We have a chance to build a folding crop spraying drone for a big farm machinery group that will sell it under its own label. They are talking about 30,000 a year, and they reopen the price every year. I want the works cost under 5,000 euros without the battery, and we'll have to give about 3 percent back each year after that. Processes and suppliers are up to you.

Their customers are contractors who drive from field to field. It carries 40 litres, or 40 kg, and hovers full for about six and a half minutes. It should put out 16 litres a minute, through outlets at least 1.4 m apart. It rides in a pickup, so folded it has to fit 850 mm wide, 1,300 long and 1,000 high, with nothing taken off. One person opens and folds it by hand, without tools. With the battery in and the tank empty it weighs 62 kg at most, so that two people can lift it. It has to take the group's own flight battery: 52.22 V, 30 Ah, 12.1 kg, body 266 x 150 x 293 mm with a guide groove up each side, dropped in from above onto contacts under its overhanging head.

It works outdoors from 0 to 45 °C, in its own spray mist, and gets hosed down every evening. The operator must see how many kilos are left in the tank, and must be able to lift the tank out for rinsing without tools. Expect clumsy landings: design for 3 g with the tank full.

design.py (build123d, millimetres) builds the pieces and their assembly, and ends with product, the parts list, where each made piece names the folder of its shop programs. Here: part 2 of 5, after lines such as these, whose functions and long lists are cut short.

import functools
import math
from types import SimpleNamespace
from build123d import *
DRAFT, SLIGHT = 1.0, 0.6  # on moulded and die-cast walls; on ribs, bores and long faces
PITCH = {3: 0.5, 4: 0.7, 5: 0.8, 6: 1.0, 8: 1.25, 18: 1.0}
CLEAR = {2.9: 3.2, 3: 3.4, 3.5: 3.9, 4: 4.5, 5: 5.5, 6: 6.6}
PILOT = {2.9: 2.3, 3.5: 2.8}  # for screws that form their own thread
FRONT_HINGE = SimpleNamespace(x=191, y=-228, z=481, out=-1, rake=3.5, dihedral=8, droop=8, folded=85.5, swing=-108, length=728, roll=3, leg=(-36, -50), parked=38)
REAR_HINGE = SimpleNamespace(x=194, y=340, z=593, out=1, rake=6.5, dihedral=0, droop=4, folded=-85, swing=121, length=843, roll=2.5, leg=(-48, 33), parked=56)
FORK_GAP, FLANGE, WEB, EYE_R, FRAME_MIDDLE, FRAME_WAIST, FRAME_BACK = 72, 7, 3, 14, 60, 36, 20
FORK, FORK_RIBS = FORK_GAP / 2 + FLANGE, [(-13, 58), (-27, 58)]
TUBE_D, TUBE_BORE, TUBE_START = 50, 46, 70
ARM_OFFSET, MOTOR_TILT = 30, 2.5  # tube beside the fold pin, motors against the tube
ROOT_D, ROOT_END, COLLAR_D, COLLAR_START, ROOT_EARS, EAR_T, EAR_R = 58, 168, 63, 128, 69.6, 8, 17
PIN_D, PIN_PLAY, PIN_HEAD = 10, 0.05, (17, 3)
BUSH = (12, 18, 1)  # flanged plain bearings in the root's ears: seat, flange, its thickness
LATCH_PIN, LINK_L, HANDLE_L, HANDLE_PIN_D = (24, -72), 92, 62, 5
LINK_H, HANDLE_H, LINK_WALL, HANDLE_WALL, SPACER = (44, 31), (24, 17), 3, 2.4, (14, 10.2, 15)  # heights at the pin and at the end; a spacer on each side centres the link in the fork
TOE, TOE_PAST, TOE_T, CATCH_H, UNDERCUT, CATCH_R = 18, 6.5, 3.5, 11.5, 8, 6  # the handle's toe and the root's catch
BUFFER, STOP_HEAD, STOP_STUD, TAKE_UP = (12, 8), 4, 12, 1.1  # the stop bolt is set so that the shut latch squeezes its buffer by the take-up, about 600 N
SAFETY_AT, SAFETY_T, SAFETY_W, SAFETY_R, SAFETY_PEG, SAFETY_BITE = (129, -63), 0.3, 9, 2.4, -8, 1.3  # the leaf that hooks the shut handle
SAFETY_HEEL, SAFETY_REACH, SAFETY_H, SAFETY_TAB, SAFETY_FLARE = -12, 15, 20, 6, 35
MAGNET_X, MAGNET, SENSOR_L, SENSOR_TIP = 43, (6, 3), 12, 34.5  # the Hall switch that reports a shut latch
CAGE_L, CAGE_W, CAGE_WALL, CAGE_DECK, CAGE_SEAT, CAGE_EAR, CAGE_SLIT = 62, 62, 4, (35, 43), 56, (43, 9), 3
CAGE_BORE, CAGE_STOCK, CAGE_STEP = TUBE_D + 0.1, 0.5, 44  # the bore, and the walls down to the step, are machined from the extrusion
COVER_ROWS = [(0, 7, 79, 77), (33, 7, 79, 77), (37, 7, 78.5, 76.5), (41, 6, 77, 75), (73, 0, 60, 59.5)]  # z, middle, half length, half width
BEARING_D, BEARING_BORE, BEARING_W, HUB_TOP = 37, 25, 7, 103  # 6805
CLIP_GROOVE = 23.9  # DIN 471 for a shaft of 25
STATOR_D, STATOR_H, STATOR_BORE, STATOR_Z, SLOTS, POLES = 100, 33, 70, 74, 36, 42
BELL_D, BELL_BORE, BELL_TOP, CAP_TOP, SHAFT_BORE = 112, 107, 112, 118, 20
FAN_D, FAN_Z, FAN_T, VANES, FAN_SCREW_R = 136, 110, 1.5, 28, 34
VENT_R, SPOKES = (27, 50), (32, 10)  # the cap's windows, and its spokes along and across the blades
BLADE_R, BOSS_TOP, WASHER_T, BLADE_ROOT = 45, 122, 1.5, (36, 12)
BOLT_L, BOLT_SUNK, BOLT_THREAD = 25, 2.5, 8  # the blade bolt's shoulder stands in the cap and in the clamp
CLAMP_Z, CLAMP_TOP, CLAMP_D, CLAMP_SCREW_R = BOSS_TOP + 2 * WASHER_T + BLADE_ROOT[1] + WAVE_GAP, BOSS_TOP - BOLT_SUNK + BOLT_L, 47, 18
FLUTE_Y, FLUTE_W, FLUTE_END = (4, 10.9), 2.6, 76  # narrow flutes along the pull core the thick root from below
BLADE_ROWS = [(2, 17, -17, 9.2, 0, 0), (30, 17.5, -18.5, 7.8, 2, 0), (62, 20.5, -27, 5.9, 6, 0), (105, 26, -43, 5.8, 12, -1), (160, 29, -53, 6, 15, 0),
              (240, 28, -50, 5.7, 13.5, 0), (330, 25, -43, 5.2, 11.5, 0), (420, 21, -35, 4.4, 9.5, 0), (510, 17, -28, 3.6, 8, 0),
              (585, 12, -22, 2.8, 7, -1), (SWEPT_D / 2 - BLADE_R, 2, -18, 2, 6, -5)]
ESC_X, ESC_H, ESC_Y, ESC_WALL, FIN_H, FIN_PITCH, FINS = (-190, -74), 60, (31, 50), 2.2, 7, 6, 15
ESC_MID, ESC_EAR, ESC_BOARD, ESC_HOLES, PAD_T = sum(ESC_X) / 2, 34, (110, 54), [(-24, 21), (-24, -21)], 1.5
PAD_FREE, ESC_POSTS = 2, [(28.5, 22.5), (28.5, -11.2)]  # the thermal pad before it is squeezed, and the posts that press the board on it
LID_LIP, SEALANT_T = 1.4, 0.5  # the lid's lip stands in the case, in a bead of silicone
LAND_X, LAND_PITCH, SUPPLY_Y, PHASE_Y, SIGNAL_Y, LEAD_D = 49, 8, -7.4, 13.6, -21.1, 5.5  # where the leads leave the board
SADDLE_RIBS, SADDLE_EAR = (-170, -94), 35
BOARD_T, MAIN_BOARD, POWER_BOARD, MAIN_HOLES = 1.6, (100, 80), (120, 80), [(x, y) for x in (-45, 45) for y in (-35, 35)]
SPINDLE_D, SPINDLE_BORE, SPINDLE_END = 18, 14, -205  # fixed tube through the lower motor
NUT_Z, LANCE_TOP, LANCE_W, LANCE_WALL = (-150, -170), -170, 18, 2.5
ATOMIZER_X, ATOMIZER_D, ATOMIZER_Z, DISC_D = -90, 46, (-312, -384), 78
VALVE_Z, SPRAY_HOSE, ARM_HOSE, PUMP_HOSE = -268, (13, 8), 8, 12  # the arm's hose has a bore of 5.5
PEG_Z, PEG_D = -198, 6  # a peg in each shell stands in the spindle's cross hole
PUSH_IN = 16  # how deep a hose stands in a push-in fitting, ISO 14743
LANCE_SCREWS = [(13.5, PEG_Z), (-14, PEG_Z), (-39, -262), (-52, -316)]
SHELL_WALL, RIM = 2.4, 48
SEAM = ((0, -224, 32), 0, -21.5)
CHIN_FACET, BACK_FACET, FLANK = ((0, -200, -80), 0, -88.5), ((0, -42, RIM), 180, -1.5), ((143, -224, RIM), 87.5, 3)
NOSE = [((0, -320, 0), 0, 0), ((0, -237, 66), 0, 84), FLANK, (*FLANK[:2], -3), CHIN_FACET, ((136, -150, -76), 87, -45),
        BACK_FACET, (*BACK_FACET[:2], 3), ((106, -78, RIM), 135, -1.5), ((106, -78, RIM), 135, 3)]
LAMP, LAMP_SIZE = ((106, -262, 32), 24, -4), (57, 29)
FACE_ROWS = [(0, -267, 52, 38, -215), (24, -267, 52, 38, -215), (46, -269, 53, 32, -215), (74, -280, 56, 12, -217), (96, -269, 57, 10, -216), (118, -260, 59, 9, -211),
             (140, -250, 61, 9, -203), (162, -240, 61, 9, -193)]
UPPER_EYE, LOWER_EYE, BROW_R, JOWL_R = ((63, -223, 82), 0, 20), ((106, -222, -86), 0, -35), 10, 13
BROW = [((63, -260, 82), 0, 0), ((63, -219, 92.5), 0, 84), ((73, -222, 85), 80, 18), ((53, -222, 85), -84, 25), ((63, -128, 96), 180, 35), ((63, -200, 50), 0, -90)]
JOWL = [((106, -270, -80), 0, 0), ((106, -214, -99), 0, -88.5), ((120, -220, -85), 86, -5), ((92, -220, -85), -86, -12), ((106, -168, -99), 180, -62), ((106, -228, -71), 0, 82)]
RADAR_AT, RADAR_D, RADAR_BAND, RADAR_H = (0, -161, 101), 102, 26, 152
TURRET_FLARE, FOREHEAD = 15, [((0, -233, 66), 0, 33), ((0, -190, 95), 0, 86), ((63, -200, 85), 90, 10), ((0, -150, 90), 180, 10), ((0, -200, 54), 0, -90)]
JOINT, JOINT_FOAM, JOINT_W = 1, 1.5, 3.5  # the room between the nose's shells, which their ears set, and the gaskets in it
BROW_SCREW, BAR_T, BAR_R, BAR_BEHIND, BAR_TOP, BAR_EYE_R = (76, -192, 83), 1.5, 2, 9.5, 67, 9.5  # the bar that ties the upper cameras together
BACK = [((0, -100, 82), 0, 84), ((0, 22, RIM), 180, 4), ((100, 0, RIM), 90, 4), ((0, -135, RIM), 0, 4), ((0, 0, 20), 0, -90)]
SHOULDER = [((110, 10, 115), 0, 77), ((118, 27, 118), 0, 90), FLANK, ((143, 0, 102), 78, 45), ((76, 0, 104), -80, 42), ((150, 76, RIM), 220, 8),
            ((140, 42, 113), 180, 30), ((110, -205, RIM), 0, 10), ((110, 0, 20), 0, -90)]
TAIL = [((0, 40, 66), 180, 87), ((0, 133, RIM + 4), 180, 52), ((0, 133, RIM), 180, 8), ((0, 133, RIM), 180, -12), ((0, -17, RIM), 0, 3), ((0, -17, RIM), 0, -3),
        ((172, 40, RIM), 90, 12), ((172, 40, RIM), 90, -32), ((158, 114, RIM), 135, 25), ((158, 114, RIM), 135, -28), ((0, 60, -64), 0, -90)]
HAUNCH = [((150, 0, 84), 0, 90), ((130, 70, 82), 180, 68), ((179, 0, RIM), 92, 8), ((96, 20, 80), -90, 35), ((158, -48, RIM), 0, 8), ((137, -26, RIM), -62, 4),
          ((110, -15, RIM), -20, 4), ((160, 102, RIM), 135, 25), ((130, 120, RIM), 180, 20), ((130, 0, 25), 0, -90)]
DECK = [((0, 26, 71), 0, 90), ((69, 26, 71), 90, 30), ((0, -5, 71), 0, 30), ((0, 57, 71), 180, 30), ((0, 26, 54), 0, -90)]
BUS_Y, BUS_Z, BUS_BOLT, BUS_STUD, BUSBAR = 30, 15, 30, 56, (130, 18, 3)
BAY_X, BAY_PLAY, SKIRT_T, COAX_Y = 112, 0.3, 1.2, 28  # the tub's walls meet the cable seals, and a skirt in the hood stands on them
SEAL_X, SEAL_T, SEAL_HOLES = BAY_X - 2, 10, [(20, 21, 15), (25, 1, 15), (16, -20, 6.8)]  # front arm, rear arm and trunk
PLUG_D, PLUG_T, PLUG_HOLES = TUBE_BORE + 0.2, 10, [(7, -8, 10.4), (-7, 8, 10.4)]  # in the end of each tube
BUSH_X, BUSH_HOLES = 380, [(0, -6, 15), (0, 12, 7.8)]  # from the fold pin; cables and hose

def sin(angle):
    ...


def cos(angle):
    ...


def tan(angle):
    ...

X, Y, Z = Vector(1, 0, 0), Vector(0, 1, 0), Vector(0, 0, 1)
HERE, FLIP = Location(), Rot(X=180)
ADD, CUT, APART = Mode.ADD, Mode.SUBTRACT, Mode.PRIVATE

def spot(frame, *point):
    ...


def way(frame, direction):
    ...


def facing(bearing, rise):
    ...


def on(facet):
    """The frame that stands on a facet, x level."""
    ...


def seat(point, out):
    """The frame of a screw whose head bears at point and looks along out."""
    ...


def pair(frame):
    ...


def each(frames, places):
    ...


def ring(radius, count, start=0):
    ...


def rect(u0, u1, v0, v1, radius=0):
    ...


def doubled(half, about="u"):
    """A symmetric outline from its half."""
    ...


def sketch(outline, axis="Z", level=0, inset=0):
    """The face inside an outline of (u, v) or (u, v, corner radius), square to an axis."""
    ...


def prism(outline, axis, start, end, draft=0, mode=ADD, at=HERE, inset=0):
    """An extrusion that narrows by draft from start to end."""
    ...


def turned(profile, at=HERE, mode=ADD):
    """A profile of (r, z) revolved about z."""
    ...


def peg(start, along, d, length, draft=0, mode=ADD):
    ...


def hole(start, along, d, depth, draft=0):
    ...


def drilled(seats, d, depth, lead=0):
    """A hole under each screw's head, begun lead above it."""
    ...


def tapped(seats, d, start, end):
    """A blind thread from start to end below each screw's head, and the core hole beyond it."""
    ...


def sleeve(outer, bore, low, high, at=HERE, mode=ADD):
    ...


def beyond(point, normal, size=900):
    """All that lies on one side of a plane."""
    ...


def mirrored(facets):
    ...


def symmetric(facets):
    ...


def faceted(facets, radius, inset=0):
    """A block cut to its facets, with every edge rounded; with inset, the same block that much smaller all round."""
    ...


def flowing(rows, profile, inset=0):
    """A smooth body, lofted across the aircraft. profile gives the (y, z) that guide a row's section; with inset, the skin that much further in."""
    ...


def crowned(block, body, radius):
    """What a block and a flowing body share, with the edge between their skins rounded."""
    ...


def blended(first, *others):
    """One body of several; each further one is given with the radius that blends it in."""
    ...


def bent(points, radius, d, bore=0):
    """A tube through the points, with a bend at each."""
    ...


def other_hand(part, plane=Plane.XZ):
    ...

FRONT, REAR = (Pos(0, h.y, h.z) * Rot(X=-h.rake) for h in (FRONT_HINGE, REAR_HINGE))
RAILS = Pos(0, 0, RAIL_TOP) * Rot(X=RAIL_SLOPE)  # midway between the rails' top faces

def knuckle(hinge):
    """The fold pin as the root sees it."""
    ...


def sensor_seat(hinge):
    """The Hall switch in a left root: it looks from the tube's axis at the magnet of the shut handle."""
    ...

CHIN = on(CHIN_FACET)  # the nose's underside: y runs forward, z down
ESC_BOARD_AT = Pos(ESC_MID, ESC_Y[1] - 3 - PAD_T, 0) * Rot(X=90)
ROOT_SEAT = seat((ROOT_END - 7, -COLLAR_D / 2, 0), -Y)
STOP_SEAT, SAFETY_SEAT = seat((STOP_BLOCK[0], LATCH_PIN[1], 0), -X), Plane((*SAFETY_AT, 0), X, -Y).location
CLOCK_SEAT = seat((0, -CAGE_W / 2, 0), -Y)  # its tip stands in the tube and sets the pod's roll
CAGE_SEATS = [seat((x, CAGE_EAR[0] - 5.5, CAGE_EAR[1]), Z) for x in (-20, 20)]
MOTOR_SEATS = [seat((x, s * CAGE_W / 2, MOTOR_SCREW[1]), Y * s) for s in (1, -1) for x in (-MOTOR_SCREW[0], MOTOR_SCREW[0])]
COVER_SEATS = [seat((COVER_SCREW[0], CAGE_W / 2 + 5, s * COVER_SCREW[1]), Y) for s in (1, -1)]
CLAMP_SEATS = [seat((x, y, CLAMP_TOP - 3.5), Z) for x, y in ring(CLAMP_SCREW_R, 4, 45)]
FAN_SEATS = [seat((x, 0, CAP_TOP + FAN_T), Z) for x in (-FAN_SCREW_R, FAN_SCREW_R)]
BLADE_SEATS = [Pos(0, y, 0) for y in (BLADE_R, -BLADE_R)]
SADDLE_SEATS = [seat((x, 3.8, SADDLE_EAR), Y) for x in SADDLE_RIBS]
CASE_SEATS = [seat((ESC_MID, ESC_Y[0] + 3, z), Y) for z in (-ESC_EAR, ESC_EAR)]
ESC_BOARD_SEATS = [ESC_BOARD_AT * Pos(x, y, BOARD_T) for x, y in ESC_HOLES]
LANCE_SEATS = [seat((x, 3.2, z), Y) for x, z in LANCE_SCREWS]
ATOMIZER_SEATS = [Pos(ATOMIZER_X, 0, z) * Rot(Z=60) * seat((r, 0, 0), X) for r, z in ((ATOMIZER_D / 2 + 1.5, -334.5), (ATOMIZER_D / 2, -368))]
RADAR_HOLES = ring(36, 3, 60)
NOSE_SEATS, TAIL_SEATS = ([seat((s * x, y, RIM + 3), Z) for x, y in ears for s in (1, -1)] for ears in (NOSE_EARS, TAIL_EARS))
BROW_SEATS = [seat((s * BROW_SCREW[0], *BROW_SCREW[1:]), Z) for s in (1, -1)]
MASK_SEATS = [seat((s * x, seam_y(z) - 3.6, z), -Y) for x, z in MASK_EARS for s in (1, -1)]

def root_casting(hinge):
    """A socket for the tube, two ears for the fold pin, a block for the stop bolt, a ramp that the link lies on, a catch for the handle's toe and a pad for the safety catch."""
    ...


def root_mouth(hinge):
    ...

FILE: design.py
def root_core(hinge):
    socket = TUBE_D / 2 - 0.3
    floor = socket - (ROOT_END - TUBE_START) * tan(SLIGHT)
    with BuildPart() as core:
        turned([(0, -26), (floor - 96 * tan(SLIGHT), -26), (socket, ROOT_END), (0, ROOT_END)], Plane.YZ.location)
        root_mouth(hinge)
    return core.part


CATCH = Pos(LATCH_PIN[0] + LINK_L - TOE, LATCH_PIN[1] - TOE_PAST) * Rot(Z=UNDERCUT)  # where the toe bears, x out of the catch's face
CATCH_ROOM = [(0, -14), (2 * CATCH_R, -14), (2 * CATCH_R, 18.4, CATCH_R), (0, 18.4, CATCH_R)]


def left_root(hinge):
    with BuildPart() as root:
        add(root_casting(hinge))
        hole((TUBE_START, 0, 0), X, TUBE_D + 0.2, ROOT_END)
        turned([(0, ROOT_END - 0.6), (TUBE_D / 2 + 0.1, ROOT_END - 0.6), (TUBE_D / 2 + 0.7, ROOT_END), (0, ROOT_END)], Rot(Y=90), CUT)
        for s in (1, -1):
            prism(rect(-20, 38, -50, 20), "Z", s * ROOT_EARS / 2, s * 40, mode=CUT, at=knuckle(hinge))
        prism(CATCH_ROOM, "Z", -10, 10, mode=CUT, at=knuckle(hinge) * CATCH)
        drilled([knuckle(hinge)], BUSH[0], 40, 40)
        drilled([ROOT_SEAT, sensor_seat(hinge)], 5, 12, 1)
        drilled([knuckle(hinge) * STOP_SEAT], 6, 9, 1)
        tapped([knuckle(hinge) * SAFETY_SEAT], 4, 0, 7)
    return root.part


def make_front_left_root():
    return left_root(FRONT_HINGE)


def make_front_right_root():
    return other_hand(left_root(FRONT_HINGE))


def make_rear_left_root():
    return left_root(REAR_HINGE)


def make_rear_right_root():
    return other_hand(left_root(REAR_HINGE))


def pin_profile():
    r, (head, high) = (PIN_D - PIN_PLAY) / 2, PIN_HEAD
    return [(r - 0.6, -FORK), (r, -FORK + 0.6), (r, FORK), (head / 2, FORK), (head / 2, FORK + high)]


def make_hinge_bush():
    seat_d, flange, thickness = BUSH
    with BuildPart() as bush:
        sleeve(seat_d + 0.06, PIN_D, -EAR_T, 0)
        sleeve(flange, PIN_D, 0, thickness)
    return bush.part


def make_stop_bolt():
    with BuildPart() as bolt:
        prism(ring(5 / cos(30), 6), "Z", 0, STOP_HEAD)
        peg((0, 0, 0), -Z, 6, STOP_STUD)
    return bolt.part


def make_stop_buffer():
    with BuildPart() as buffer:
        peg((0, 0, STOP_HEAD), Z, *BUFFER)
    return buffer.part


def make_latch_sensor():
    with BuildPart() as sensor:
        peg((0, 0, 0), -Z, 5, SENSOR_L)
        prism(ring(3 / cos(30), 6), "Z", COLLAR_D / 2 - SENSOR_TIP, -1)
    return sensor.part


SAFETY_WINDOW = rect(10, SAFETY_AT[1] - LATCH_PIN[1] + TOE_PAST + 0.6, -2.4, 2.4, 0.5)


def make_safety_catch():
    """A leaf on the root. Its window snaps over a tongue of the shut handle; a thumb pushes it off, toward the pod."""
    t, r, x = SAFETY_T, SAFETY_R, SAFETY_REACH
    tip = Vector(x + t + SAFETY_TAB * sin(SAFETY_FLARE), SAFETY_H + SAFETY_TAB * cos(SAFETY_FLARE))
    with BuildPart() as leaf:
        prism([(SAFETY_HEEL, 0), (x + t, 0, r + t), (x + t, SAFETY_H, r), (tip.X, tip.Y), (tip.X - t * cos(SAFETY_FLARE), tip.Y + t * sin(SAFETY_FLARE)),
               (x, SAFETY_H + t * tan(SAFETY_FLARE / 2), r + t), (x, t, r), (SAFETY_HEEL, t)], "Y", -SAFETY_W / 2, SAFETY_W / 2)
        prism([(y, z, radius) for z, y, radius in SAFETY_WINDOW], "X", x - 1, x + 2, mode=CUT)
        hole((0, 0, 0), Z, CLEAR[4], t)
        hole((SAFETY_PEG, 0, 0), Z, CLEAR[3], t)
    return leaf.part


def make_hinge_pin():
    """A sleeve bolt: an M6 screw and washer close its lower end."""
    with BuildPart() as pin:
        turned([(0, -FORK), *pin_profile(), (0, FORK + PIN_HEAD[1])])
        tapped([seat((0, 0, -FORK), -Z)], 6, 0, 13)
    return pin.part


def lever_skin(shape, back, radius, inset=0):
    """shape: seen from outside. back: its crest, seen along the pin."""
    with BuildPart() as skin:
        prism(shape, "Y", 10 + inset, -20, DRAFT, inset=inset)
        prism([*back, (back[-1][0], 30), (back[0][0], 30)], "Z", -40, 40, mode=Mode.INTERSECT, inset=inset)
        fillet(skin.edges(Select.NEW), radius - inset)
    return skin.part


def past_lip(lip):
    """All that lies between a lever's lip and the arm."""
    return prism([(-70, lip[0][1]), *lip, (160, lip[-1][1]), (160, 60), (-70, 60)], "Z", -70, 70, mode=APART)


LINK_SHAPE = doubled([(-11, LINK_H[0] / 2, 5), (24, LINK_H[0] / 2, 60), (LINK_L - 14, LINK_H[1] / 2, 60), (LINK_L + 9, LINK_H[1] / 2, 5)], "v")
LINK_BACK, LINK_LIP = [(-20, -6), (20, -16, 50), (LINK_L - 10, -15, 16), (LINK_L + 16, -3)], [(12, 8.5, 20), (36, 1, 30), (LINK_L - 24, 1, 20), (LINK_L - 7, 7, 10)]
HANDLE_SHAPE = doubled([(-TOE - 6, HANDLE_H[0] / 2, 4), (9, HANDLE_H[0] / 2, 10), (20, HANDLE_H[1] / 2, 15), (HANDLE_L, HANDLE_H[1] / 2, 4)], "v")
HANDLE_BACK, HANDLE_LIP = [(-40, -TOE_PAST), (38, -TOE_PAST, 6), (48, -12, 16), (HANDLE_L + 10, -9)], [(7, 6, 10), (19, 1, 15), (50, 1, 15), (HANDLE_L - 3, -3, 6)]


link_skin, handle_skin = functools.partial(lever_skin, LINK_SHAPE, LINK_BACK, 4.5), functools.partial(lever_skin, HANDLE_SHAPE, HANDLE_BACK, 3.2)


def link_windows():
    """Both ends are forked: round the latch pin, and for the handle."""
    forks = [(-16, -1, LINK_H[0] / 2 - 6), (LINK_L - TOE + 6, LINK_L + 14, HANDLE_H[0] / 2 + 0.2)]
    return [prism(rect(start, end, -half, half, 1), "Y", -18, 9, -SLIGHT, APART) for start, end, half in forks]


def link_moulding():
    """A domed channel that covers the root's catch. A cross rib lies on the root's ramp, and two ledges stop the handle's toe."""
    toe, level = LINK_L - TOE, -TOE_PAST - 0.3
    with BuildPart() as link:
        add(link_skin() - link_skin(LINK_WALL))
        for rib in [rect(toe - 19, toe - 17.3, -30, 30)] + [rect(toe + 3, toe + 6.5, s * 9.6, s * 30) for s in (1, -1)]:
            add(prism(rib, "Y", level, -20, -SLIGHT, APART) & link_skin(LINK_WALL / 2))
        add([*link_windows(), past_lip(LINK_LIP)], mode=CUT)
    return link.part


def make_latch_link():
    with BuildPart() as link:
        add(link_moulding())
        hole((0, 0, -40), Z, PIN_D, 80)
        hole((LINK_L, 0, -40), Z, HANDLE_PIN_D, 80)
    return link.part


def toe_relief():
    return prism([(-60, TOE_T - TOE_PAST), (-14, TOE_T - TOE_PAST), (-4, 7), (-60, 7)], "Z", -50, 50, mode=APART)


def handle_slot():
    """The safety catch stands in it, hooked over the tongue."""
    x = SAFETY_AT[0] + SAFETY_REACH - LATCH_PIN[0] - LINK_L
    return prism(doubled([(x + SAFETY_BITE, 1.9), (x - 1, 1.9), (x - 1, SAFETY_W / 2 + 0.6), (x + 9, SAFETY_W / 2 + 0.6, 1)], "v"), "Y", -TOE_PAST - 0.1, 0, -SLIGHT, APART)


def handle_moulding():
    """A slim channel, its grip swept out for a finger, and its toe square for the catch."""
    with BuildPart() as handle:
        add(handle_skin() - handle_skin(HANDLE_WALL))
        prism(rect(-TOE - 2, 6.5 - TOE, 0.6 - HANDLE_H[0] / 2, HANDLE_H[0] / 2 - 0.6), "Y", TOE_T - TOE_PAST, -TOE_PAST, DRAFT)
        add([toe_relief(), handle_slot(), past_lip(HANDLE_LIP), beyond((-TOE, -TOE_PAST, 0), (-cos(UNDERCUT), -sin(UNDERCUT), 0))], mode=CUT)
        prism(rect(MAGNET_X - 0.8, MAGNET_X + 0.8, -7, 7), "Y", 0, -7.5, -SLIGHT)
        add(peg((MAGNET_X, 6, 0), -Y, MAGNET[0] + 2.6, 20, -SLIGHT, APART) & handle_skin(HANDLE_WALL / 2))
        hole((MAGNET_X, 6, 0), -Y, MAGNET[0] + 0.1, MAGNET[1])
        hole((MAGNET_X, 6, 0), -Y, MAGNET[0] - 1.2, 11.5, DRAFT)
    return handle.part


def make_latch_handle():
    """Its toe hooks under the root's catch and stands 12 degrees past centre, behind a hump of 0.4, so that buffer and load hold link and handle shut."""
    with BuildPart() as handle:
        add(handle_moulding())
        hole((0, 0, -20), Z, HANDLE_PIN_D, 40)
    return handle.part


def arm_tube(hinge):
    """Rolled carbon tube, in the frame of its cage."""
    with BuildPart() as tube:
        sleeve(TUBE_D, TUBE_BORE, TUBE_START - hinge.length, CAGE_L / 2, Rot(Y=90))
        for at in each([Rot(X=-hinge.roll) * Pos(-hinge.length, 0, 0) * (FLIP if hinge.out > 0 else HERE)], [ROOT_SEAT, sensor_seat(hinge)]):
            drill = peg(at.position, way(at, -Z), 5.2, 14, mode=APART)
            add([drill, drill.mirror(Plane.XZ)], mode=CUT)  # for a left and for a right arm
        drilled([CLOCK_SEAT], 5.2, 12)
        if hinge is REAR_HINGE:
            prism(rect(-22, 12, -10, 10, 9), "Z", 0, -TUBE_D, mode=CUT)
    return tube.part


def make_front_arm_tube():
    return arm_tube(FRONT_HINGE)


def make_rear_arm_tube():
    return arm_tube(REAR_HINGE)


# Motor pods

IN_CAGE = Rot(Y=-MOTOR_TILT)
CAGE_WINDOW, CAGE_NOTCH = rect(-15, 15, 17, 33, 4.5), (10, 45)


def cage_section():
    """The extruded section: a ring between two walls, with a deck above and below. A bridge closes its slit until it is milled."""
    half, inner, (ear, ear_top) = CAGE_W / 2, CAGE_W / 2 - CAGE_WALL, CAGE_EAR
    wall = [(inner - CAGE_STOCK, CAGE_DECK[1], 0.6), (inner - CAGE_STOCK, CAGE_SEAT + 2), (half, CAGE_SEAT + 2)]
    with BuildSketch() as section:
        add(sketch(doubled([(-u, *rest) for u, *rest in wall[::-1]] + wall + [(half, ear_top, 1), (ear, ear_top, 2)], "v")))
        for s in (1, -1):
            add(sketch(doubled([(inner, s * CAGE_DECK[0], 3), (inner, s * 13, 1.5), (12, s * 29, 26)])), mode=CUT)
        Circle(TUBE_D / 2 - CAGE_STOCK, mode=CUT)
        add(sketch(rect(0, ear - 2, -CAGE_SLIT / 2, CAGE_SLIT / 2)), mode=CUT)
    return section.face()


def make_motor_cage():
    with BuildPart() as cage:
        extrude(Plane.YZ * cage_section(), CAGE_L / 2, both=True)
        prism(rect(-40, 40, -CAGE_SLIT / 2, CAGE_SLIT / 2), "Y", CAGE_W / 2, CAGE_EAR[0], mode=CUT)
        hole((-CAGE_L / 2, 0, 0), X, CAGE_BORE, CAGE_L)
        for end in (HERE, FLIP):
            prism(rect(-40, 40, CAGE_WALL - CAGE_W / 2, CAGE_W / 2 - CAGE_WALL), "Z", CAGE_STEP, 70, mode=CUT, at=end)
            top = doubled([(40, 70), (40, CAGE_SEAT), (CAGE_NOTCH[0], CAGE_SEAT), (*CAGE_NOTCH, 4.5)])
            prism(top, "Y", -40, 40, mode=CUT, at=IN_CAGE * end)
            for s in (1, -1):
                prism(CAGE_WINDOW, "Y", s * (CAGE_W / 2 - 6), s * 40, mode=CUT, at=end)
            drilled(each([IN_CAGE * end], MOTOR_SEATS), CLEAR[5], CAGE_WALL + 0.5)
            tapped(each([IN_CAGE * end], COVER_SEATS), 4, 5, 13)
        hole(spot(IN_CAGE, 0, 0, -15), way(IN_CAGE, -Z), SPINDLE_D - PITCH[18], 35)
        hole(spot(IN_CAGE, 0, 0, -32), way(IN_CAGE, -Z), SPINDLE_D, 15)
        drilled(CAGE_SEATS, CLEAR[5], CAGE_EAR[1])
        drilled(CAGE_SEATS, 5, 2 * CAGE_EAR[1])
        drilled([CLOCK_SEAT], 5, 9)
    return cage.part


def cover_loft(rows, mode):
    rows = [(-z, *rest) for z, *rest in rows[:0:-1]] + rows[1:]
    return loft([Face(Wire([Edge.make_ellipse(a, b, Plane((x, 0, z)))])) for z, x, a, b in rows], ruled=True, mode=mode)


@functools.cache
def cover_skin():
    with BuildPart() as skin:
        cover_loft(COVER_ROWS, ADD)
        loft([sketch(rect(-w, w, -h, h, r), "X", x) for x, w, h, r in ((ESC_X[1] + 1, 58, 31.5, 12), (-66, 61, 34, 15), (-25, 64, 36, 18))], ruled=True)
    return skin.part


def make_pod_cover():
    """Bead foam; two of them close round the cage."""
    with BuildPart() as cover:
        add(cover_skin())
        cover_loft([(0, 7, 70, 68), (34, 7, 70, 68), (55, 0, 55.2, 55), (75, 0, 55.2, 55)], CUT)
        prism([(-1, 27), (51, 25.5, 6), (51, -25.5, 6), (-1, -27)], "X", -80, -25, mode=CUT)
        for at in COVER_SEATS:
            add(peg(spot(at, 0, 0, -5), Y, 16, 31, -2, APART) & cover_skin())
            hole(at.position, Y, 8.6, 45, -DRAFT)
        drilled(COVER_SEATS, CLEAR[5], 6)
        add(beyond((0, 0.1, 0), -Y), mode=CUT)
    return cover.part


LEAD_AT = (0, 44)  # where the phase leads leave the motor's base


def motor_base_casting():
    floor, top = CAGE_SEAT + 3, STATOR_Z + STATOR_H - 4
    with BuildPart() as base:
        turned([(17.9, CAGE_SEAT - 0.5), (53.9, CAGE_SEAT - 0.5), (54, floor), (53.7, 68), (51.7, 68), (51.2, floor + 0.8), (50.4, floor), (37.7, floor), (36.9, floor + 0.8), (36.5, STATOR_Z + 0.5),
                (35.9, STATOR_Z + 0.5), (35.4, top + 0.5), (33, top + 0.5), (32.2, floor + 0.8), (31.4, floor), (23.1, floor), (22.3, floor + 0.8), (21.5, HUB_TOP + 0.5), (17.9, HUB_TOP + 0.5),
                (17.7, HUB_TOP - 6.5), (16.6, HUB_TOP - 6.5), (16, CAGE_SEAT + 6.5), (17.7, CAGE_SEAT + 6.5)])
        for at in MOTOR_SEATS:
            x, s = at.position.X, math.copysign(1, at.position.Y)
            prism(rect(x - 4.6, x + 4.6, s * 18.5, s * 27.6, 1.5), "Z", CAGE_SEAT, 45.5, DRAFT)
            prism([(s * 26, 45.4), (s * 28, 45.4), (s * 28, 48.4)], "X", x - 6, x + 6, mode=CUT)  # lead-in
        for x, y in ring(LEAD_AT[1], 12):  # cooling air
            if y < 37:
                hole((x, y, CAGE_SEAT - 1), Z, 11, 4.2, 3)
        prism(rect(-10, 10, LEAD_AT[1] - 4.5, LEAD_AT[1] + 4.5, 4), "Z", CAGE_SEAT - 1, floor + 0.2, 3, CUT)
    return base.part


BEARING_SEAT = BEARING_D / 2 - 0.01  # N7
BASE_BORE = [(19, CAGE_SEAT), (BEARING_SEAT, CAGE_SEAT + 0.5), (BEARING_SEAT, CAGE_SEAT + BEARING_W), (17, CAGE_SEAT + BEARING_W),
             (17, HUB_TOP - BEARING_W), (BEARING_SEAT, HUB_TOP - BEARING_W), (BEARING_SEAT, HUB_TOP - 0.5), (19, HUB_TOP)]
STATOR_SEAT = [(STATOR_BORE / 2 - 0.53, HUB_TOP), (STATOR_BORE / 2 - 0.03, HUB_TOP - 0.5), (STATOR_BORE / 2 - 0.03, STATOR_Z), (38, STATOR_Z)]
FOOT_HALF = CAGE_W / 2 - CAGE_WALL - 0.04


def make_motor_base():
    with BuildPart() as base:
        add(motor_base_casting())
        turned([(0, 50), (19, 50), *BASE_BORE, *STATOR_SEAT, (38, 110), (0, 110)], mode=CUT)
        for s in (1, -1):
            prism(rect(-60, 60, s * FOOT_HALF, s * 60), "Z", 40, CAGE_SEAT, mode=CUT)
        drilled(MOTOR_SEATS, 5, 14)
    return base.part


def make_stator():
    """The wound stack of a frameless outrunner, with the stub of its three leads."""
    with BuildPart() as stator:
        sleeve(76, STATOR_BORE, STATOR_Z, STATOR_Z + STATOR_H)
        sleeve(STATOR_D, 96, STATOR_Z, STATOR_Z + STATOR_H)
        with Locations((0, 0, STATOR_Z + STATOR_H / 2)), PolarLocations(43, SLOTS):
            Box(10.6, 5.6, STATOR_H + 7)
        prism(rect(-8, 8, LEAD_AT[1] - 3, LEAD_AT[1] + 3, 2), "Z", CAGE_SEAT, STATOR_Z - 2)
    return stator.part


def make_rotor_magnets():
    with BuildPart() as magnets:
        sleeve(BELL_BORE - 0.1, STATOR_D + 1, STATOR_Z, STATOR_Z + STATOR_H)
        with Locations((0, 0, STATOR_Z + STATOR_H / 2)), PolarLocations(51, POLES):
            Box(3.6, 1.2, STATOR_H, mode=CUT)
    return magnets.part


def make_rotor_yoke():
    with BuildPart() as yoke:
        sleeve(BELL_D, BELL_BORE, STATOR_Z, BELL_TOP)
    return yoke.part


CAP_SPIGOT = [(BELL_BORE / 2 - 0.53, 108), (BELL_BORE / 2 - 0.03, 108.5), (BELL_BORE / 2 - 0.03, BELL_TOP), (57, BELL_TOP)]
CAP_PARTING = 114.5


def cap_vents(outer):
    """Four windows; above the rim they open outward, 800 mm2 in all, into the fan's vanes."""
    with BuildSketch(Plane.XY.offset(CAP_PARTING), mode=APART) as vents:
        Circle(outer)
        Circle(VENT_R[0], mode=CUT)
        Rectangle(SPOKES[0], FAN_D, mode=CUT)
        Rectangle(FAN_D, SPOKES[1], mode=CUT)
        fillet(vents.vertices(), 3)
    return vents.sketch


def rotor_cap_casting():
    with BuildPart() as cap:
        turned([(11.7, HUB_TOP - 0.5), (14.3, HUB_TOP - 0.5), (14.4, HUB_TOP + 1.5), (15.4, HUB_TOP + 2), (15.7, 111), (23, 111), (23.3, CAP_PARTING - 0.6), (23.9, CAP_PARTING), (46, CAP_PARTING),
                (50.3, 112), (50.6, 108), (54, 108), (54.1, BELL_TOP - 0.5), (55.9, BELL_TOP - 0.5), (56, CAP_PARTING), (52, CAP_PARTING), (45, CAP_TOP), (12, CAP_TOP)])
        for outer, along in ((VENT_R[1], -Z), (BELL_D / 2 + 4, Z)):
            extrude(cap_vents(outer), 4, along, taper=-3, mode=CUT)
        for at in BLADE_SEATS:
            turned([(0, 111.5), (7, 111.5), (7.2, CAP_PARTING), (9.5, CAP_PARTING), (9.3, BOSS_TOP), (0, BOSS_TOP)], at)
            hole(spot(at, 0, 0, BOSS_TOP), -Z, 5.8, 12, 2)
    return cap.part


def make_rotor_cap():
    with BuildPart() as cap:
        add(rotor_cap_casting())
        turned([(0, 100), (16, 100), (16, HUB_TOP), (BEARING_BORE / 2, HUB_TOP), (BEARING_BORE / 2, 120), (0, 120)], mode=CUT)
        turned([(CAP_SPIGOT[0][0], 107), *CAP_SPIGOT, (57, 107)], mode=CUT)
        drilled([at * Pos(0, 0, BOSS_TOP) for at in BLADE_SEATS], 8, 12)
        drilled([at * Pos(0, 0, BOSS_TOP) for at in BLADE_SEATS], PIN_D, BOLT_SUNK)
        drilled(CLAMP_SEATS, 4, 31)
        drilled(FAN_SEATS, 3, 7)
    return cap.part


def shaft_profile():
    """From the circlip's end to the head; the last length is pressed into the cap."""
    r = BEARING_BORE / 2 + 0.004  # k5
    return [(r - 0.5, CAGE_SEAT - 4), (r, CAGE_SEAT - 3), (r, HUB_TOP), (r + 0.026, HUB_TOP + 0.5), (r + 0.026, CAP_TOP), (13.6, CAP_TOP), (13.6, CAP_TOP + 2)]


def make_rotor_shaft():
    with BuildPart() as shaft:
        turned([(SHAFT_BORE / 2, CAGE_SEAT - 4), *shaft_profile(), (SHAFT_BORE / 2, CAP_TOP + 2)])
        sleeve(30, CLIP_GROOVE, CAGE_SEAT - 1.3, CAGE_SEAT, mode=CUT)
    return shaft.part


def make_motor_fan():
    """A radial fan on the bell, which draws air through the stator."""
    with BuildPart() as fan:
        sleeve(FAN_D, CLAMP_D + 1, CAP_TOP, CAP_TOP + FAN_T)
        vane = prism(rect(BELL_D / 2 + 0.4, FAN_D / 2 - 0.4, -0.65, 0.65), "Z", CAP_TOP, FAN_Z, DRAFT, APART)
        add([Rot(Z=360 * k / VANES) * vane for k in range(VANES)])
        drilled([at * Pos(0, 0, BOSS_TOP) for at in BLADE_SEATS], 19.4, BOSS_TOP - CAP_TOP)
        drilled(FAN_SEATS, CLEAR[3], 2)
    return fan.part


def make_fan_shroud():
    with BuildPart() as shroud:
        sleeve(FAN_D, BELL_D + 0.4, FAN_Z - FAN_T, FAN_Z)
        sleeve(BELL_D + 3.4, BELL_D + 0.4, FAN_Z - 3, FAN_Z)
    return shroud.part


def clamp_casting():
    r = CLAMP_D / 2
    with BuildPart() as clamp:
        turned([(0, CAP_TOP), (r - 0.4, CAP_TOP), (r, CLAMP_Z), (r - 0.2, CLAMP_TOP - 0.8), (r - 1, CLAMP_TOP), (0, CLAMP_TOP)])
        prism(doubled([(12, BLADE_R + 14, 12), (20, 0, 30), (12, -BLADE_R - 14, 12)]), "Z", CLAMP_Z, CLAMP_TOP, 2)
        hole((0, 0, CAP_TOP), Z, 40.4, CLAMP_Z - CAP_TOP, 2)
        for at in CLAMP_SEATS:
            peg((at.position.X, at.position.Y, CAP_TOP), Z, 7.6, CLAMP_Z - CAP_TOP + 1, -2)
            hole(at.position, Z, 7.6, 5, -3)
        hole((0, 0, CLAMP_Z), Z, 21, 8, -3)
    return clamp.part


def make_propeller_clamp():
    with BuildPart() as clamp:
        add(clamp_casting())
        drilled(CLAMP_SEATS, CLEAR[4], 25)
        drilled([at * Pos(0, 0, CLAMP_TOP) for at in BLADE_SEATS], PIN_D, 8)
    return clamp.part


def blade_point(row, share, side=0):
    """A point of a cambered aerofoil, share of the chord behind the leading edge, on its back (1), face (-1) or middle line."""
    x, lead, trail, thick, pitch, rise = row
    half = 5 * thick * (0.2969 * math.sqrt(share) - 0.126 * share - 0.3516 * share**2 + 0.2843 * share**3 - 0.1036 * share**4) + share * max(0.5, 2.9 - x / 30)
    y = lead + (trail - lead) * share
    return Vector(x, y, rise + (y - (lead + trail) / 2) * tan(pitch) + min(pitch, 7) * 0.02 * (lead - trail) * share * (1 - share) + side * half)


def blade_section(row):
    shares = (1, 0.8, 0.55, 0.3, 0.12, 0.03)
    points = [blade_point(row, s, 1) for s in shares] + [blade_point(row, 0)] + [blade_point(row, s, -1) for s in shares[::-1]]
    return Face(Wire([Edge.make_spline(points, parameters=list(range(len(points)))), Edge.make_line(points[-1], points[0])]))

@functools.cache
def make_ccw_blade():
    """The eye carries 4.3 kN at full speed; the shank's outer ribs run unbroken round it."""
    r, half, w = BLADE_ROOT[0] / 2, BLADE_ROOT[1] / 2, FLUTE_W / 2
    with BuildPart() as blade:
        loft([blade_section(row) for row in BLADE_ROWS])
        turned([(0, -half), (r - 0.8, -half), (r - 0.2, 0.6 - half), (r, 0), (r - 0.2, half - 0.6), (r - 0.8, half), (0, half)])
        hole((0, 0, -half), Z, PIN_D + 0.2, 2 * half)
        inner, outer = FLUTE_Y
        loop = doubled([(-outer, outer, outer - 0.1), (FLUTE_END + 5, outer)], "v")
        flutes = [prism(loop, "Z", 2.5, -7, -DRAFT, APART, inset=-w) - prism(loop, "Z", 2.5, -7, DRAFT, APART, inset=w)]
        flutes += [prism(rect(6.4, FLUTE_END + 5, y - w, y + w, w - 0.1), "Z", 2.5, -7, -DRAFT, APART) for y in (inner, -inner)]
        depth = prism([(-r, -8), (-r, 2), (12, 2), (r, 1.4), (FLUTE_END - 8, 1), (FLUTE_END, -5), (FLUTE_END, -8)], "Y", -r, r, mode=APART)
        add([flute & depth for flute in flutes], mode=CUT)
    return blade.part


def make_cw_blade():
    return other_hand(make_ccw_blade())


# Speed controllers

ESC_OUTLINE = rect(*ESC_X, -ESC_H / 2, ESC_H / 2, 4)
LAMP_X, LEAD_WAY = ESC_X[0] + 11, 24


def case_notch():
    """The leads' way out."""
    return prism(rect(ESC_X[1] - 6, ESC_X[1] + 2, -LEAD_WAY - 1.9, LEAD_WAY + 1.9), "Y", ESC_Y[0], ESC_Y[1] - 3, 2, APART)


def case_casting():
    rim, top = ESC_Y
    with BuildPart() as case:
        prism(ESC_OUTLINE, "Y", rim, top, DRAFT)
        prism(rect(ESC_MID - 5, ESC_MID + 5, -ESC_EAR - 4, ESC_EAR + 4, 4), "Y", rim, rim + 3, 2)
        prism(ESC_OUTLINE, "Y", rim, top - 3, 2, CUT, inset=ESC_WALL)
        add(case_notch(), mode=CUT)
        fin = prism(rect(-1.1, 1.1, -ESC_H / 2 + 0.6, ESC_H / 2 - 0.6), "Y", top, top + FIN_H, 2.5, APART)
        add([Pos(ESC_X[1] - 7 - k * FIN_PITCH, 0, 0) * fin for k in range(FINS)])
        for at in ESC_BOARD_SEATS:
            peg(spot(at, 0, 0, -BOARD_T), Y, 7, PAD_T, -3)
        for z in (-9, 0, 9):
            hole((LAMP_X, top - 3, z), Y, 6, 3, -3)
        drilled(CASE_SEATS, CLEAR[2.9], 3)
    return case.part


def make_controller_case():
    with BuildPart() as case:
        add(case_casting())
        drilled(ESC_BOARD_SEATS, 3, 7)
    return case.part


def make_lamp_cap():
    shape = rect(LAMP_X - 10, LAMP_X + 10, -ESC_H / 2 + 0.6, ESC_H / 2 - 0.6, 4)
    with BuildPart() as cap:
        prism(shape, "Y", ESC_Y[1], ESC_Y[1] + FIN_H + 1, 3)
        fillet(cap.faces().sort_by(Axis.Y)[-1].edges(), 2.5)
        prism(shape, "Y", ESC_Y[1], ESC_Y[1] + FIN_H - 1, 3, CUT, inset=2)
    return cap.part


def make_controller_saddle():
    """The controller's lid; two of them clamp the tube, each taking the other's screws."""
    top = ESC_Y[0]
    with BuildPart() as saddle:
        prism(ESC_OUTLINE, "Y", top, top - 2.4, DRAFT)
        prism(rect(ESC_MID - 5, ESC_MID + 5, -ESC_EAR - 4, ESC_EAR + 4, 4), "Y", top, top - 2.4, DRAFT)
        for at in CASE_SEATS:
            peg(spot(at, 0, 0, -3), -Y, 6.4, 8, DRAFT)
        for x, y in ESC_POSTS:
            tip = spot(ESC_BOARD_AT, x, y, BOARD_T)
            prism(rect(tip.X - 1.7, tip.X + 1.7, tip.Z - 1.7, tip.Z + 1.7), "Y", top, tip.Y, DRAFT)
        add(prism(ESC_OUTLINE, "Y", top, top + LID_LIP, mode=APART, inset=ESC_WALL + SEALANT_T) - prism(ESC_OUTLINE, "Y", top, top + LID_LIP, mode=APART, inset=ESC_WALL + SEALANT_T + LID_LIP))
        for s in (1, -1):
            prism(rect(*SADDLE_RIBS, s * 27.2, s * 29.4), "Y", top, 0.3, SLIGHT)
        for x in SADDLE_RIBS:
            prism(rect(x - 2, x + 2, -29.8, 29.8), "Y", top, 0.3, SLIGHT)
            for s in (1, -1):
                loft([sketch(rect(x - w, x + w, s * inner, s * outer), "Y", y) for y, w, inner, outer in ((0.3, 4.2, 27.6, 30.7), (top, 4.6, 27.2, 30.3))], ruled=True)
                prism([(x - 4, s * 29), (x + 4, s * 29), (x + 4, s * (SADDLE_EAR + 4), 3), (x - 4, s * (SADDLE_EAR + 4), 3)], "Y", 0.3, 3.8, DRAFT)
            peg((x, 0.3, -SADDLE_EAR), Y, 6.8, 9.7, DRAFT)
            hole((x, 0, -SADDLE_EAR), Y, PILOT[3.5] - 0.1, 11, -SLIGHT)
        hole((ESC_X[0], 0, 0), X, TUBE_D, 130)
        drilled(SADDLE_SEATS, CLEAR[3.5], 5)
        drilled(CASE_SEATS, PILOT[2.9], 12)
    return saddle.part


def make_case_sealant():
    """Poured round the lid's lip and into the notch, where it closes round each lead."""
    leads = [SUPPLY_Y + k * LAND_PITCH for k in (-0.5, 0.5)] + [PHASE_Y + k * LAND_PITCH for k in (-1, 0, 1)]
    with BuildPart() as sealant:
        prism(ESC_OUTLINE, "Y", ESC_Y[0], ESC_Y[0] + LID_LIP, 2, inset=ESC_WALL)
        add(case_notch() - beyond((ESC_X[1] - 0.3, 0, 0), X))
        prism(ESC_OUTLINE, "Y", *ESC_Y, mode=CUT, inset=ESC_WALL + SEALANT_T)
        for y, d in [(y, LEAD_D) for y in leads] + [(SIGNAL_Y, 4.6)]:
            hole(spot(ESC_BOARD_AT, LAND_X, y, BOARD_T + d / 2), X, d, 12)
    return sealant.part


def board(size, holes):
    with BuildPart() as plate:
        with BuildSketch():
            RectangleRounded(*size, 2)
            with Locations(holes):
                Circle(1.6, mode=CUT)
        extrude(amount=BOARD_T)
    return plate.part


def make_controller_board():
    return board(ESC_BOARD, ESC_HOLES)


def make_flight_board():
    return board(MAIN_BOARD, MAIN_HOLES)


def make_spray_board():
    return board(MAIN_BOARD, MAIN_HOLES)


def make_power_board():
    return board(POWER_BOARD, MAIN_HOLES)


PAD_OUTLINE = rect(-18, ESC_BOARD[0] / 2, -LEAD_WAY - 1, LEAD_WAY + 1, 2)


def make_thermal_pad():
    with BuildPart() as pad:
        prism(PAD_OUTLINE, "Z", -PAD_FREE, 0)
    return pad.part


BUS_HOLES = (-BUS_STUD, -BUS_BOLT, 0, BUS_BOLT, BUS_STUD)


def make_busbar():
    with BuildPart() as bar:
        with BuildSketch():
            RectangleRounded(*BUSBAR[:2], 3)
            with Locations([(x, 0) for x in BUS_HOLES]):
                Circle(CLEAR[5] / 2, mode=CUT)
        extrude(amount=BUSBAR[2])
    return bar.part


SEAL_OUTLINE = doubled([(y, FORK_GAP / 2 + y * tan(DRAFT) - 0.05, 2) for y in (WEB / 2, FRAME_WAIST + BAY_PLAY)], "v")


def make_cable_seal():
    """It fills the rear frame's channel and grips the cables that leave the tail."""
    with BuildPart() as seal:
        prism(SEAL_OUTLINE, "X", -SEAL_T / 2, SEAL_T / 2)
        for y, z, d in SEAL_HOLES:
            hole((-SEAL_T / 2, y, z), X, d, SEAL_T)
    return seal.part


def tube_stopper(holes):
    with BuildPart() as stopper:
        peg((-PLUG_T / 2, 0, 0), X, PLUG_D, PLUG_T)
        for y, z, d in holes:
            hole((-PLUG_T / 2, y, z), X, d, PLUG_T)
    return stopper.part


def make_tube_plug():
    return tube_stopper(PLUG_HOLES)


def make_cable_bush():
    return tube_stopper(BUSH_HOLES)


# Spray lances


def make_lance_spindle():
    """It is set in the cage with thread lock, its cross hole square to the arm."""
    with BuildPart() as spindle:
        sleeve(SPINDLE_D, SPINDLE_BORE, SPINDLE_END, -CAGE_DECK[0] + 1)
        hole((0, -SPINDLE_D, PEG_Z), Y, PEG_D, 2 * SPINDLE_D)
    return spindle.part


def lance_nut_moulding():
    top, bottom = NUT_Z
    with BuildPart() as nut:
        turned([(8.2, bottom), (18.5, bottom), (19, top), (16.4, top), (16, bottom + 3), (12.4, bottom + 3), (12, top), (8, top)])
        rib = prism(rect(18, 20, -0.7, 0.7), "Z", top, bottom + 1, SLIGHT, APART)
        add([Rot(Z=12 * k) * rib for k in range(30)])
    return nut.part


def make_lance_nut():
    """Ribbed; set with thread lock, it presses the lance down on its pegs."""
    with BuildPart() as nut:
        add(lance_nut_moulding())
        hole((0, 0, NUT_Z[1]), Z, SPINDLE_D, 30)
    return nut.part


LANCE_SHAPE = [(19, -186, 4), (19, -229, 4), (-10, -231, 3), (-16, -290, 4), (-40, -330, 5), (-110, -330, 4), (-110, -300, 5), (-98, -296, 3), (-80, -258, 20), (-42, -206, 12), (-16, -186, 5)]


def lance_bores():
    """Seats for the spindle, the valve's stem, its coil and the atomizer's neck."""
    return [peg((0, 0, SPINDLE_END - 1), Z, SPINDLE_D, 40, mode=APART), peg((0, 0, -240), Z, 16.2, 16, mode=APART),
            peg((-5, 0, VALVE_Z - 14), -X, 26, 42, mode=APART), peg((ATOMIZER_X, 0, -335), Z, 24, 12, mode=APART)]


def lance_collar(side, inset=0):
    """The round swelling over the atomizer."""
    band = prism(rect(ATOMIZER_X - 30, ATOMIZER_X + 30, LANCE_SHAPE[4][1], ATOMIZER_Z[0]), "Y", 0, side * 30, 2, APART, inset=inset)
    return band & peg((ATOMIZER_X, 0, ATOMIZER_Z[1]), Z, ATOMIZER_D + 2 - 2 * inset, 90, mode=APART)


def lance_half(side):
    """A shell that hangs on its peg and clamps the spindle above and the atomizer's neck below, with the valve between."""
    with BuildPart() as half:
        prism(LANCE_SHAPE, "Y", 0, side * LANCE_W, 2)
        fillet(half.faces().sort_by(Axis.Y)[-(side > 0)].edges(), 3)
        turned([(0, LANCE_TOP), (16.5, LANCE_TOP), (16.5, -176), (15.5, -177), (16.5, -178), (16.5, -190), (0, -190)])
        peg((LANCE_SCREWS[2][0], side * (LANCE_W - 1), LANCE_SCREWS[2][1]), Y * side, 13, 3, 10)
        add(lance_collar(side))
        prism(LANCE_SHAPE, "Y", 0, side * (LANCE_W - LANCE_WALL), 2, CUT, inset=LANCE_WALL)
        add(lance_collar(side, LANCE_WALL), mode=CUT)
        turned([(0, LANCE_TOP - 3), (13, LANCE_TOP - 3.3), (13, -185.7), (0, -186)], mode=CUT)
        prism(rect(-14, 13.5, PEG_Z - 1.2, PEG_Z + 1.2), "Y", side * 16, 0, SLIGHT)
        prism(rect(-1.2, 1.2, SPINDLE_END, -187), "Y", side * 16, 0, SLIGHT)
        prism(rect(-42, -39.6, VALVE_Z - 32, VALVE_Z + 3), "Y", side * 16, 0, SLIGHT)
        for x, z in LANCE_SCREWS:
            peg((x, 0, z), Y * side, 9.6, 16, -DRAFT)
        add(beyond((0, side * 0.15, 0), Y * -side), mode=CUT)
        add(lance_bores(), mode=CUT)
        peg((0, side * (SPINDLE_BORE / 2 + 0.1), PEG_Z), Y * side, PEG_D - 0.15, 9, -DRAFT)
        for x, z in LANCE_SCREWS:
            hole((x, 3.2 if side > 0 else -6.2, z), Y * side, 5.8, LANCE_W, -DRAFT)
        drilled(LANCE_SEATS, CLEAR[2.9] if side > 0 else PILOT[2.9], 13)
    return half.part


def make_lance_cap():
    return lance_half(1)


def make_lance_body():
    return lance_half(-1)


def make_spray_valve():
    """Solenoid valve: the liquid runs from a push-in fitting straight down, and the coil lies in the lance."""
    with BuildPart() as valve:
        turned([(0, -221), (7, -221), (7, -222.5), (5, -222.5), (5, -224), (8, -224), (8, -268), (10, -270), (10, -290), (4.3, -290), (4.3, -306), (0, -306)])
        peg((-6, 0, VALVE_Z - 14), -X, 26, 40)
        hole((0, 0, -221), -Z, 6, 90)
        hole((0, 0, -221), -Z, ARM_HOSE + 0.1, PUSH_IN)
    return valve.part


INLET = Plane((ATOMIZER_X + 20, 0, -373), z_dir=(cos(20), 0, sin(20))).location
HOSE_WAY = [Vector(0, 0, -293), spot(INLET, 0, 0, -INLET.position.X / cos(20)), spot(INLET, 0, 0, 7)]
HOSE_CLIPS = [Pos(0, 0, -299), INLET * Pos(0, 0, 13)]


def make_spray_hose():
    with BuildPart() as hose:
        bent(HOSE_WAY, 55, *SPRAY_HOSE)
    return hose.part


def make_hose_clip():
    with BuildPart() as clip:
        sleeve(SPRAY_HOSE[0] + 1.4, SPRAY_HOSE[0] - 0.2, -3, 3)
        for angle in (65, 115):
            prism(rect(6.8, 13, -0.4, 0.4), "Z", -2, 2, at=Rot(Z=angle))
    return clip.part


def make_atomizer_motor():
    """A sealed motor with its driver, a neck for the lance, the inlet and the hood over the disc."""
    bottom, r = ATOMIZER_Z[1], ATOMIZER_D / 2
    with BuildPart() as motor:
        turned([(0, -322), (14.5, -322), (14.5, -326.8), (12, -326.8), (12, -330.1), (r + 1.5, -330.1, 1), (r + 1.5, -338), (r, -339), (r, bottom + 2), (DISC_D / 2, bottom, 1.5),
                (DISC_D / 2, bottom - 4), (3.05, bottom - 4), (3.05, bottom + 20), (0, bottom + 20)], Pos(ATOMIZER_X, 0, 0))
        peg(INLET.position, way(INLET, Z), 8.6, 20)
        hole(spot(INLET, 0, 0, -8), way(INLET, Z), 6, 30)
        hole((ATOMIZER_X + 14, 0, bottom - 4), Z, 6, 15)
        drilled(ATOMIZER_SEATS, 3, 7)
    return motor.part


def make_atomizer_shaft():
    with BuildPart() as shaft:
        peg((0, 0, ATOMIZER_Z[1] + 20), -Z, 6, 31)
        prism(rect(2.5, 4, -3, 3), "Z", ATOMIZER_Z[1] - 12, ATOMIZER_Z[1] - 5, mode=CUT)
        hole((0, 0, ATOMIZER_Z[1] - 11), Z, 3, 7)
    return shaft.part


def make_atomizer_disc():
    """Ribs lead the liquid from the groove round the hub out to the rim."""
    top = ATOMIZER_Z[1] - 5
    with BuildPart() as disc:
        turned([(0, top), (5.4, top), (5.6, top - 6), (DISC_D / 2, top - 6), (DISC_D / 2 - 0.1, top - 8), (0, top - 8)])
        rib = prism(rect(20, DISC_D / 2 - 0.3, -0.7, 0.7), "Z", top - 6, top, DRAFT, APART)
        add([Rot(Z=10 * k) * rib for k in range(36)])
        add(peg((0, 0, top), -Z, 6.05, 6, mode=APART).cut(beyond((2.53, 0, 0), X)), mode=CUT)
        hole((0, 0, top - 9), Z, CLEAR[3], 4)
    return disc.part


# Shells


def fused(bodies):
    with BuildPart() as whole:
        for body in bodies:
            add(body)
    return whole.part


def both_sides(facets, radius, inset):
    return [faceted(f, radius, inset) for f in (facets, mirrored(facets))]


ABOVE_RIM, BELOW_RIM = beyond((0, 0, RIM), Z), beyond((0, 0, RIM), -Z)
BEFORE_SEAM, BEHIND_SEAM = beyond(SEAM[0], facing(*SEAM[1:])), beyond(SEAM[0], -facing(*SEAM[1:]))
MASK_RIM, BELLY_RIM = on(SEAM) * Pos(0, 0, JOINT) * FLIP, Pos(0, 0, RIM - JOINT)  # the faces that the gaskets are stuck to
LAMP_OUTLINE = rect(-LAMP_SIZE[0] / 2, LAMP_SIZE[0] / 2, -LAMP_SIZE[1] / 2, LAMP_SIZE[1] / 2, 14)


def face_profile(brow, upper, lower, chin):
    """From under the chin up over the brow."""
    foot, knee, top = Vector(chin, CHIN_FACET[0][2]), Vector(brow + 1.5, lower), Vector(brow - 1.5, upper)
    slope = [foot + (knee - foot) * share for share in (-0.4, -0.1, 0.2, 0.5, 0.75, 0.9)]
    return [(-120, -130), *((p.X, p.Y) for p in (*slope, knee, (knee * 2 + top) / 3, (knee + top * 2) / 3, top, top + (9, 5), top + (24, 14), top + (60, 40))), (-120, 130)]


@functools.cache
def nose_block(inset=0):
    return faceted(symmetric(NOSE), 12, inset)


@functools.cache
def belly_skin(inset=0):
    return fused([nose_block(inset), *both_sides(JOWL, JOWL_R, inset)])


@functools.cache
def face_skin(inset=0):
    """The nose with its face, which swells toward the lamps' sunk seats, and the lower cameras' pods."""
    with BuildPart() as face:
        add(blended(crowned(nose_block(inset), flowing(FACE_ROWS, face_profile, inset), 8 - inset), *((pod, 0) for pod in eye_pods(JOWL, LOWER_EYE, JOWL_R, inset))))
        for at in pair(on(LAMP)):
            prism(LAMP_OUTLINE, "Z", -inset, 8, -45, CUT, at, -0.5 - inset * tan(22.5))
    return face.part


def eye_pods(facets, eye, radius, inset):
    """Round ridges that end in a flat for a camera."""
    pods = [pod - on(eye) * beyond((0, 0, -inset), Z) for pod in both_sides(facets, radius, inset)]
    return [pod.fillet(3.6 - inset, pod.faces().sort_by(Axis((0, 0, 0), facing(*eye[1:])))[-1].edges()) for pod in pods]


def turret(inset):
    r = RADAR_D / 2 + 3
    return turned([(0, -inset), (r - inset * tan(45 - TURRET_FLARE / 2), -inset, 5 - inset), (r + 42 * tan(TURRET_FLARE) - inset / cos(TURRET_FLARE), -42), (0, -42)], Pos(RADAR_AT) * Rot(Z=90), APART)


@functools.cache
def hood_skin(inset=0):
    """The nose with the radar's turret, the upper cameras' pods and the shoulders."""
    return fused([nose_block(inset), turret(inset), *eye_pods(BROW, UPPER_EYE, BROW_R, inset), faceted(symmetric(FOREHEAD), 14, inset), faceted(symmetric(BACK), 6, inset),
                  *both_sides(SHOULDER, 6, inset)])


@functools.cache
def tail_skin(inset=0, hood=True):
    tail = faceted(symmetric(TAIL), 7, inset)
    return fused([tail, *both_sides(HAUNCH, 6, inset), faceted(symmetric(DECK), 4, inset)]) if hood else tail


def rim_ears(seats, high):
    """Screw ears that stand out from a shell's rim."""
    for at in seats:
        x, y, _ = at.position
        inward = Rot(Z=180 * (x > 0) if y < 0 else -90 - 45 * round(x / 160))
        prism(rect(-3.6, 13, -3.4, 3.4, 3), "Z", RIM, RIM + high, 2, at=Pos(x, y) * inward)


def skirt(half, foot):
    """A thin wall inside a hood, which stands on the rim below it."""
    return prism(doubled(half), "Z", foot, foot + 70, -SLIGHT, APART, inset=0.6) - prism(doubled(half), "Z", foot, foot + 70, SLIGHT, APART, inset=0.6 + SKIRT_T)


def board_bosses(centre, skin):
    for x, y in MAIN_HOLES:
        top = Vector(centre) + (x, y, 0)
        add(peg(top, -Z, 6, 32, -DRAFT, APART) & skin)
        hole(top, -Z, PILOT[2.9], 7)


LAMP_WINDOW, EYE_D = rect(-24, 24, -11, 11, 10), 12


@functools.cache
def mask_moulding():
    behind = MASK_RIM * beyond((0, 0, 0), Z)
    with BuildPart() as mask:
        add(face_skin() - behind)
        add([prism(rect(-4, 12, -4, 4, 3), "Y", 8, 0, SLIGHT, APART, Pos(at.position) * Rot(Y=inward)) - behind + (peg(at.position + Y * 0.5, Y, 6.6, 6, DRAFT, APART) - BEHIND_SEAM)
             for at, inward in zip(MASK_SEATS, (180, 0, -90, -90))])
        add(face_skin(SHELL_WALL), mode=CUT)
        add([extrude(at * sketch(LAMP_WINDOW), 5, Y, both=True, mode=APART) for at in pair(on(LAMP))] + [peg(at.position, Y, CLEAR[2.9], 8, mode=APART) for at in MASK_SEATS], mode=CUT)
    return mask.part


def make_nose_mask():
    with BuildPart() as mask:
        add(mask_moulding())
        drilled(pair(on(LOWER_EYE)), EYE_D, 4, 1)
    return mask.part


def hood_moulding():
    with BuildPart() as hood:
        add(hood_skin())
        rim_ears(NOSE_SEATS, 3)
        add(hood_skin(SHELL_WALL), mode=CUT)
        add(skirt([(70, BACK_FACET[0][1], 12), (200, -172), (200, -300)], RIM) & hood_skin(SHELL_WALL / 2))
        for at in BROW_SEATS:
            foot = BAR_TOP - BROW_SCREW[2]
            add(turned([(0, foot), (3.5, foot), (3.8, -2), (5.6, -2), (6.2, 14), (0, 14)], at, APART) & hood_skin(SHELL_WALL / 2))
            hole(at.position, Z, 7.6, 16, -2)
        drilled(BROW_SEATS, CLEAR[3], 16)
        add(BELOW_RIM, mode=CUT)
        add(BEFORE_SEAM, mode=CUT)
        add(UNDER_RAILS, mode=CUT)
        for x, y, d in [(0, 0, 24)] + [(x, y, CLEAR[4]) for x, y in RADAR_HOLES]:
            hole(Vector(RADAR_AT) + (x, y, 1), -Z, d, 5)
        drilled(NOSE_SEATS, CLEAR[2.9], 4)
    return hood.part


def make_nose_hood():
    with BuildPart() as hood:
        add(hood_moulding())
        drilled(pair(on(UPPER_EYE)), EYE_D, 4, 1)
    return hood.part


BAR_FACE = on(UPPER_EYE) * Pos(-UPPER_EYE[0][0], 0, -BAR_BEHIND)  # midway between the cameras, on the bar's front
BAR_HALF, BAR_END, BAR_WAIST = UPPER_EYE[0][0] + BAR_EYE_R, BROW_SCREW[1] + 6, -1
BAR_FOOT = [(BAR_HALF, BAR_END - 22, 3), (BROW_SCREW[0] + 5, BAR_END - 10, 3), (BROW_SCREW[0] + 5, BAR_END, 3)]
BAR_LUG = [(BAR_HALF - 2 * BAR_EYE_R, BAR_WAIST, 1), (BAR_HALF - 2 * BAR_EYE_R, BAR_EYE_R, BAR_EYE_R - 0.5), (BAR_HALF, BAR_EYE_R, BAR_EYE_R - 0.5)]


def bar_back(level, out=0):
    """A point of the upright's back, or so much before it, at a height."""
    _, y, z = spot(BAR_FACE, 0, 0, out - BAR_T)
    return y + (level - z) * tan(UPPER_EYE[2]), level


def make_camera_bar():
    """An angle of sheet with a lug for each camera, which keeps the stereo pair's base; the brow screws draw it up against the hood."""
    top, toe = BAR_TOP + 6, BAR_END - 25
    with BuildPart() as bar:
        prism([bar_back(top), (*bar_back(BAR_TOP), BAR_R), (toe, BAR_TOP), (toe, BAR_TOP - BAR_T), (*bar_back(BAR_TOP - BAR_T, BAR_T), BAR_R + BAR_T), bar_back(top, BAR_T)], "X", -BAR_HALF, BAR_HALF)
        prism(doubled([(BAR_HALF, toe), *BAR_FOOT]), "Z", BAR_TOP - BAR_T, BAR_TOP)
        prism(doubled([*BAR_LUG, (BAR_HALF, -7)]), "Z", -BAR_T, 0, at=BAR_FACE)
        drilled(pair(on(UPPER_EYE)), EYE_D, BAR_BEHIND + BAR_T)
        drilled(BROW_SEATS, CLEAR[3], 20)
    return bar.part


UNDER_RAILS = FRONT.inverse() * RAILS * beyond((0, 0, 1.5), -Z)
PAYLOAD_PORT = CHIN * Pos(0, -134, 0)  # the tank's cables leave here
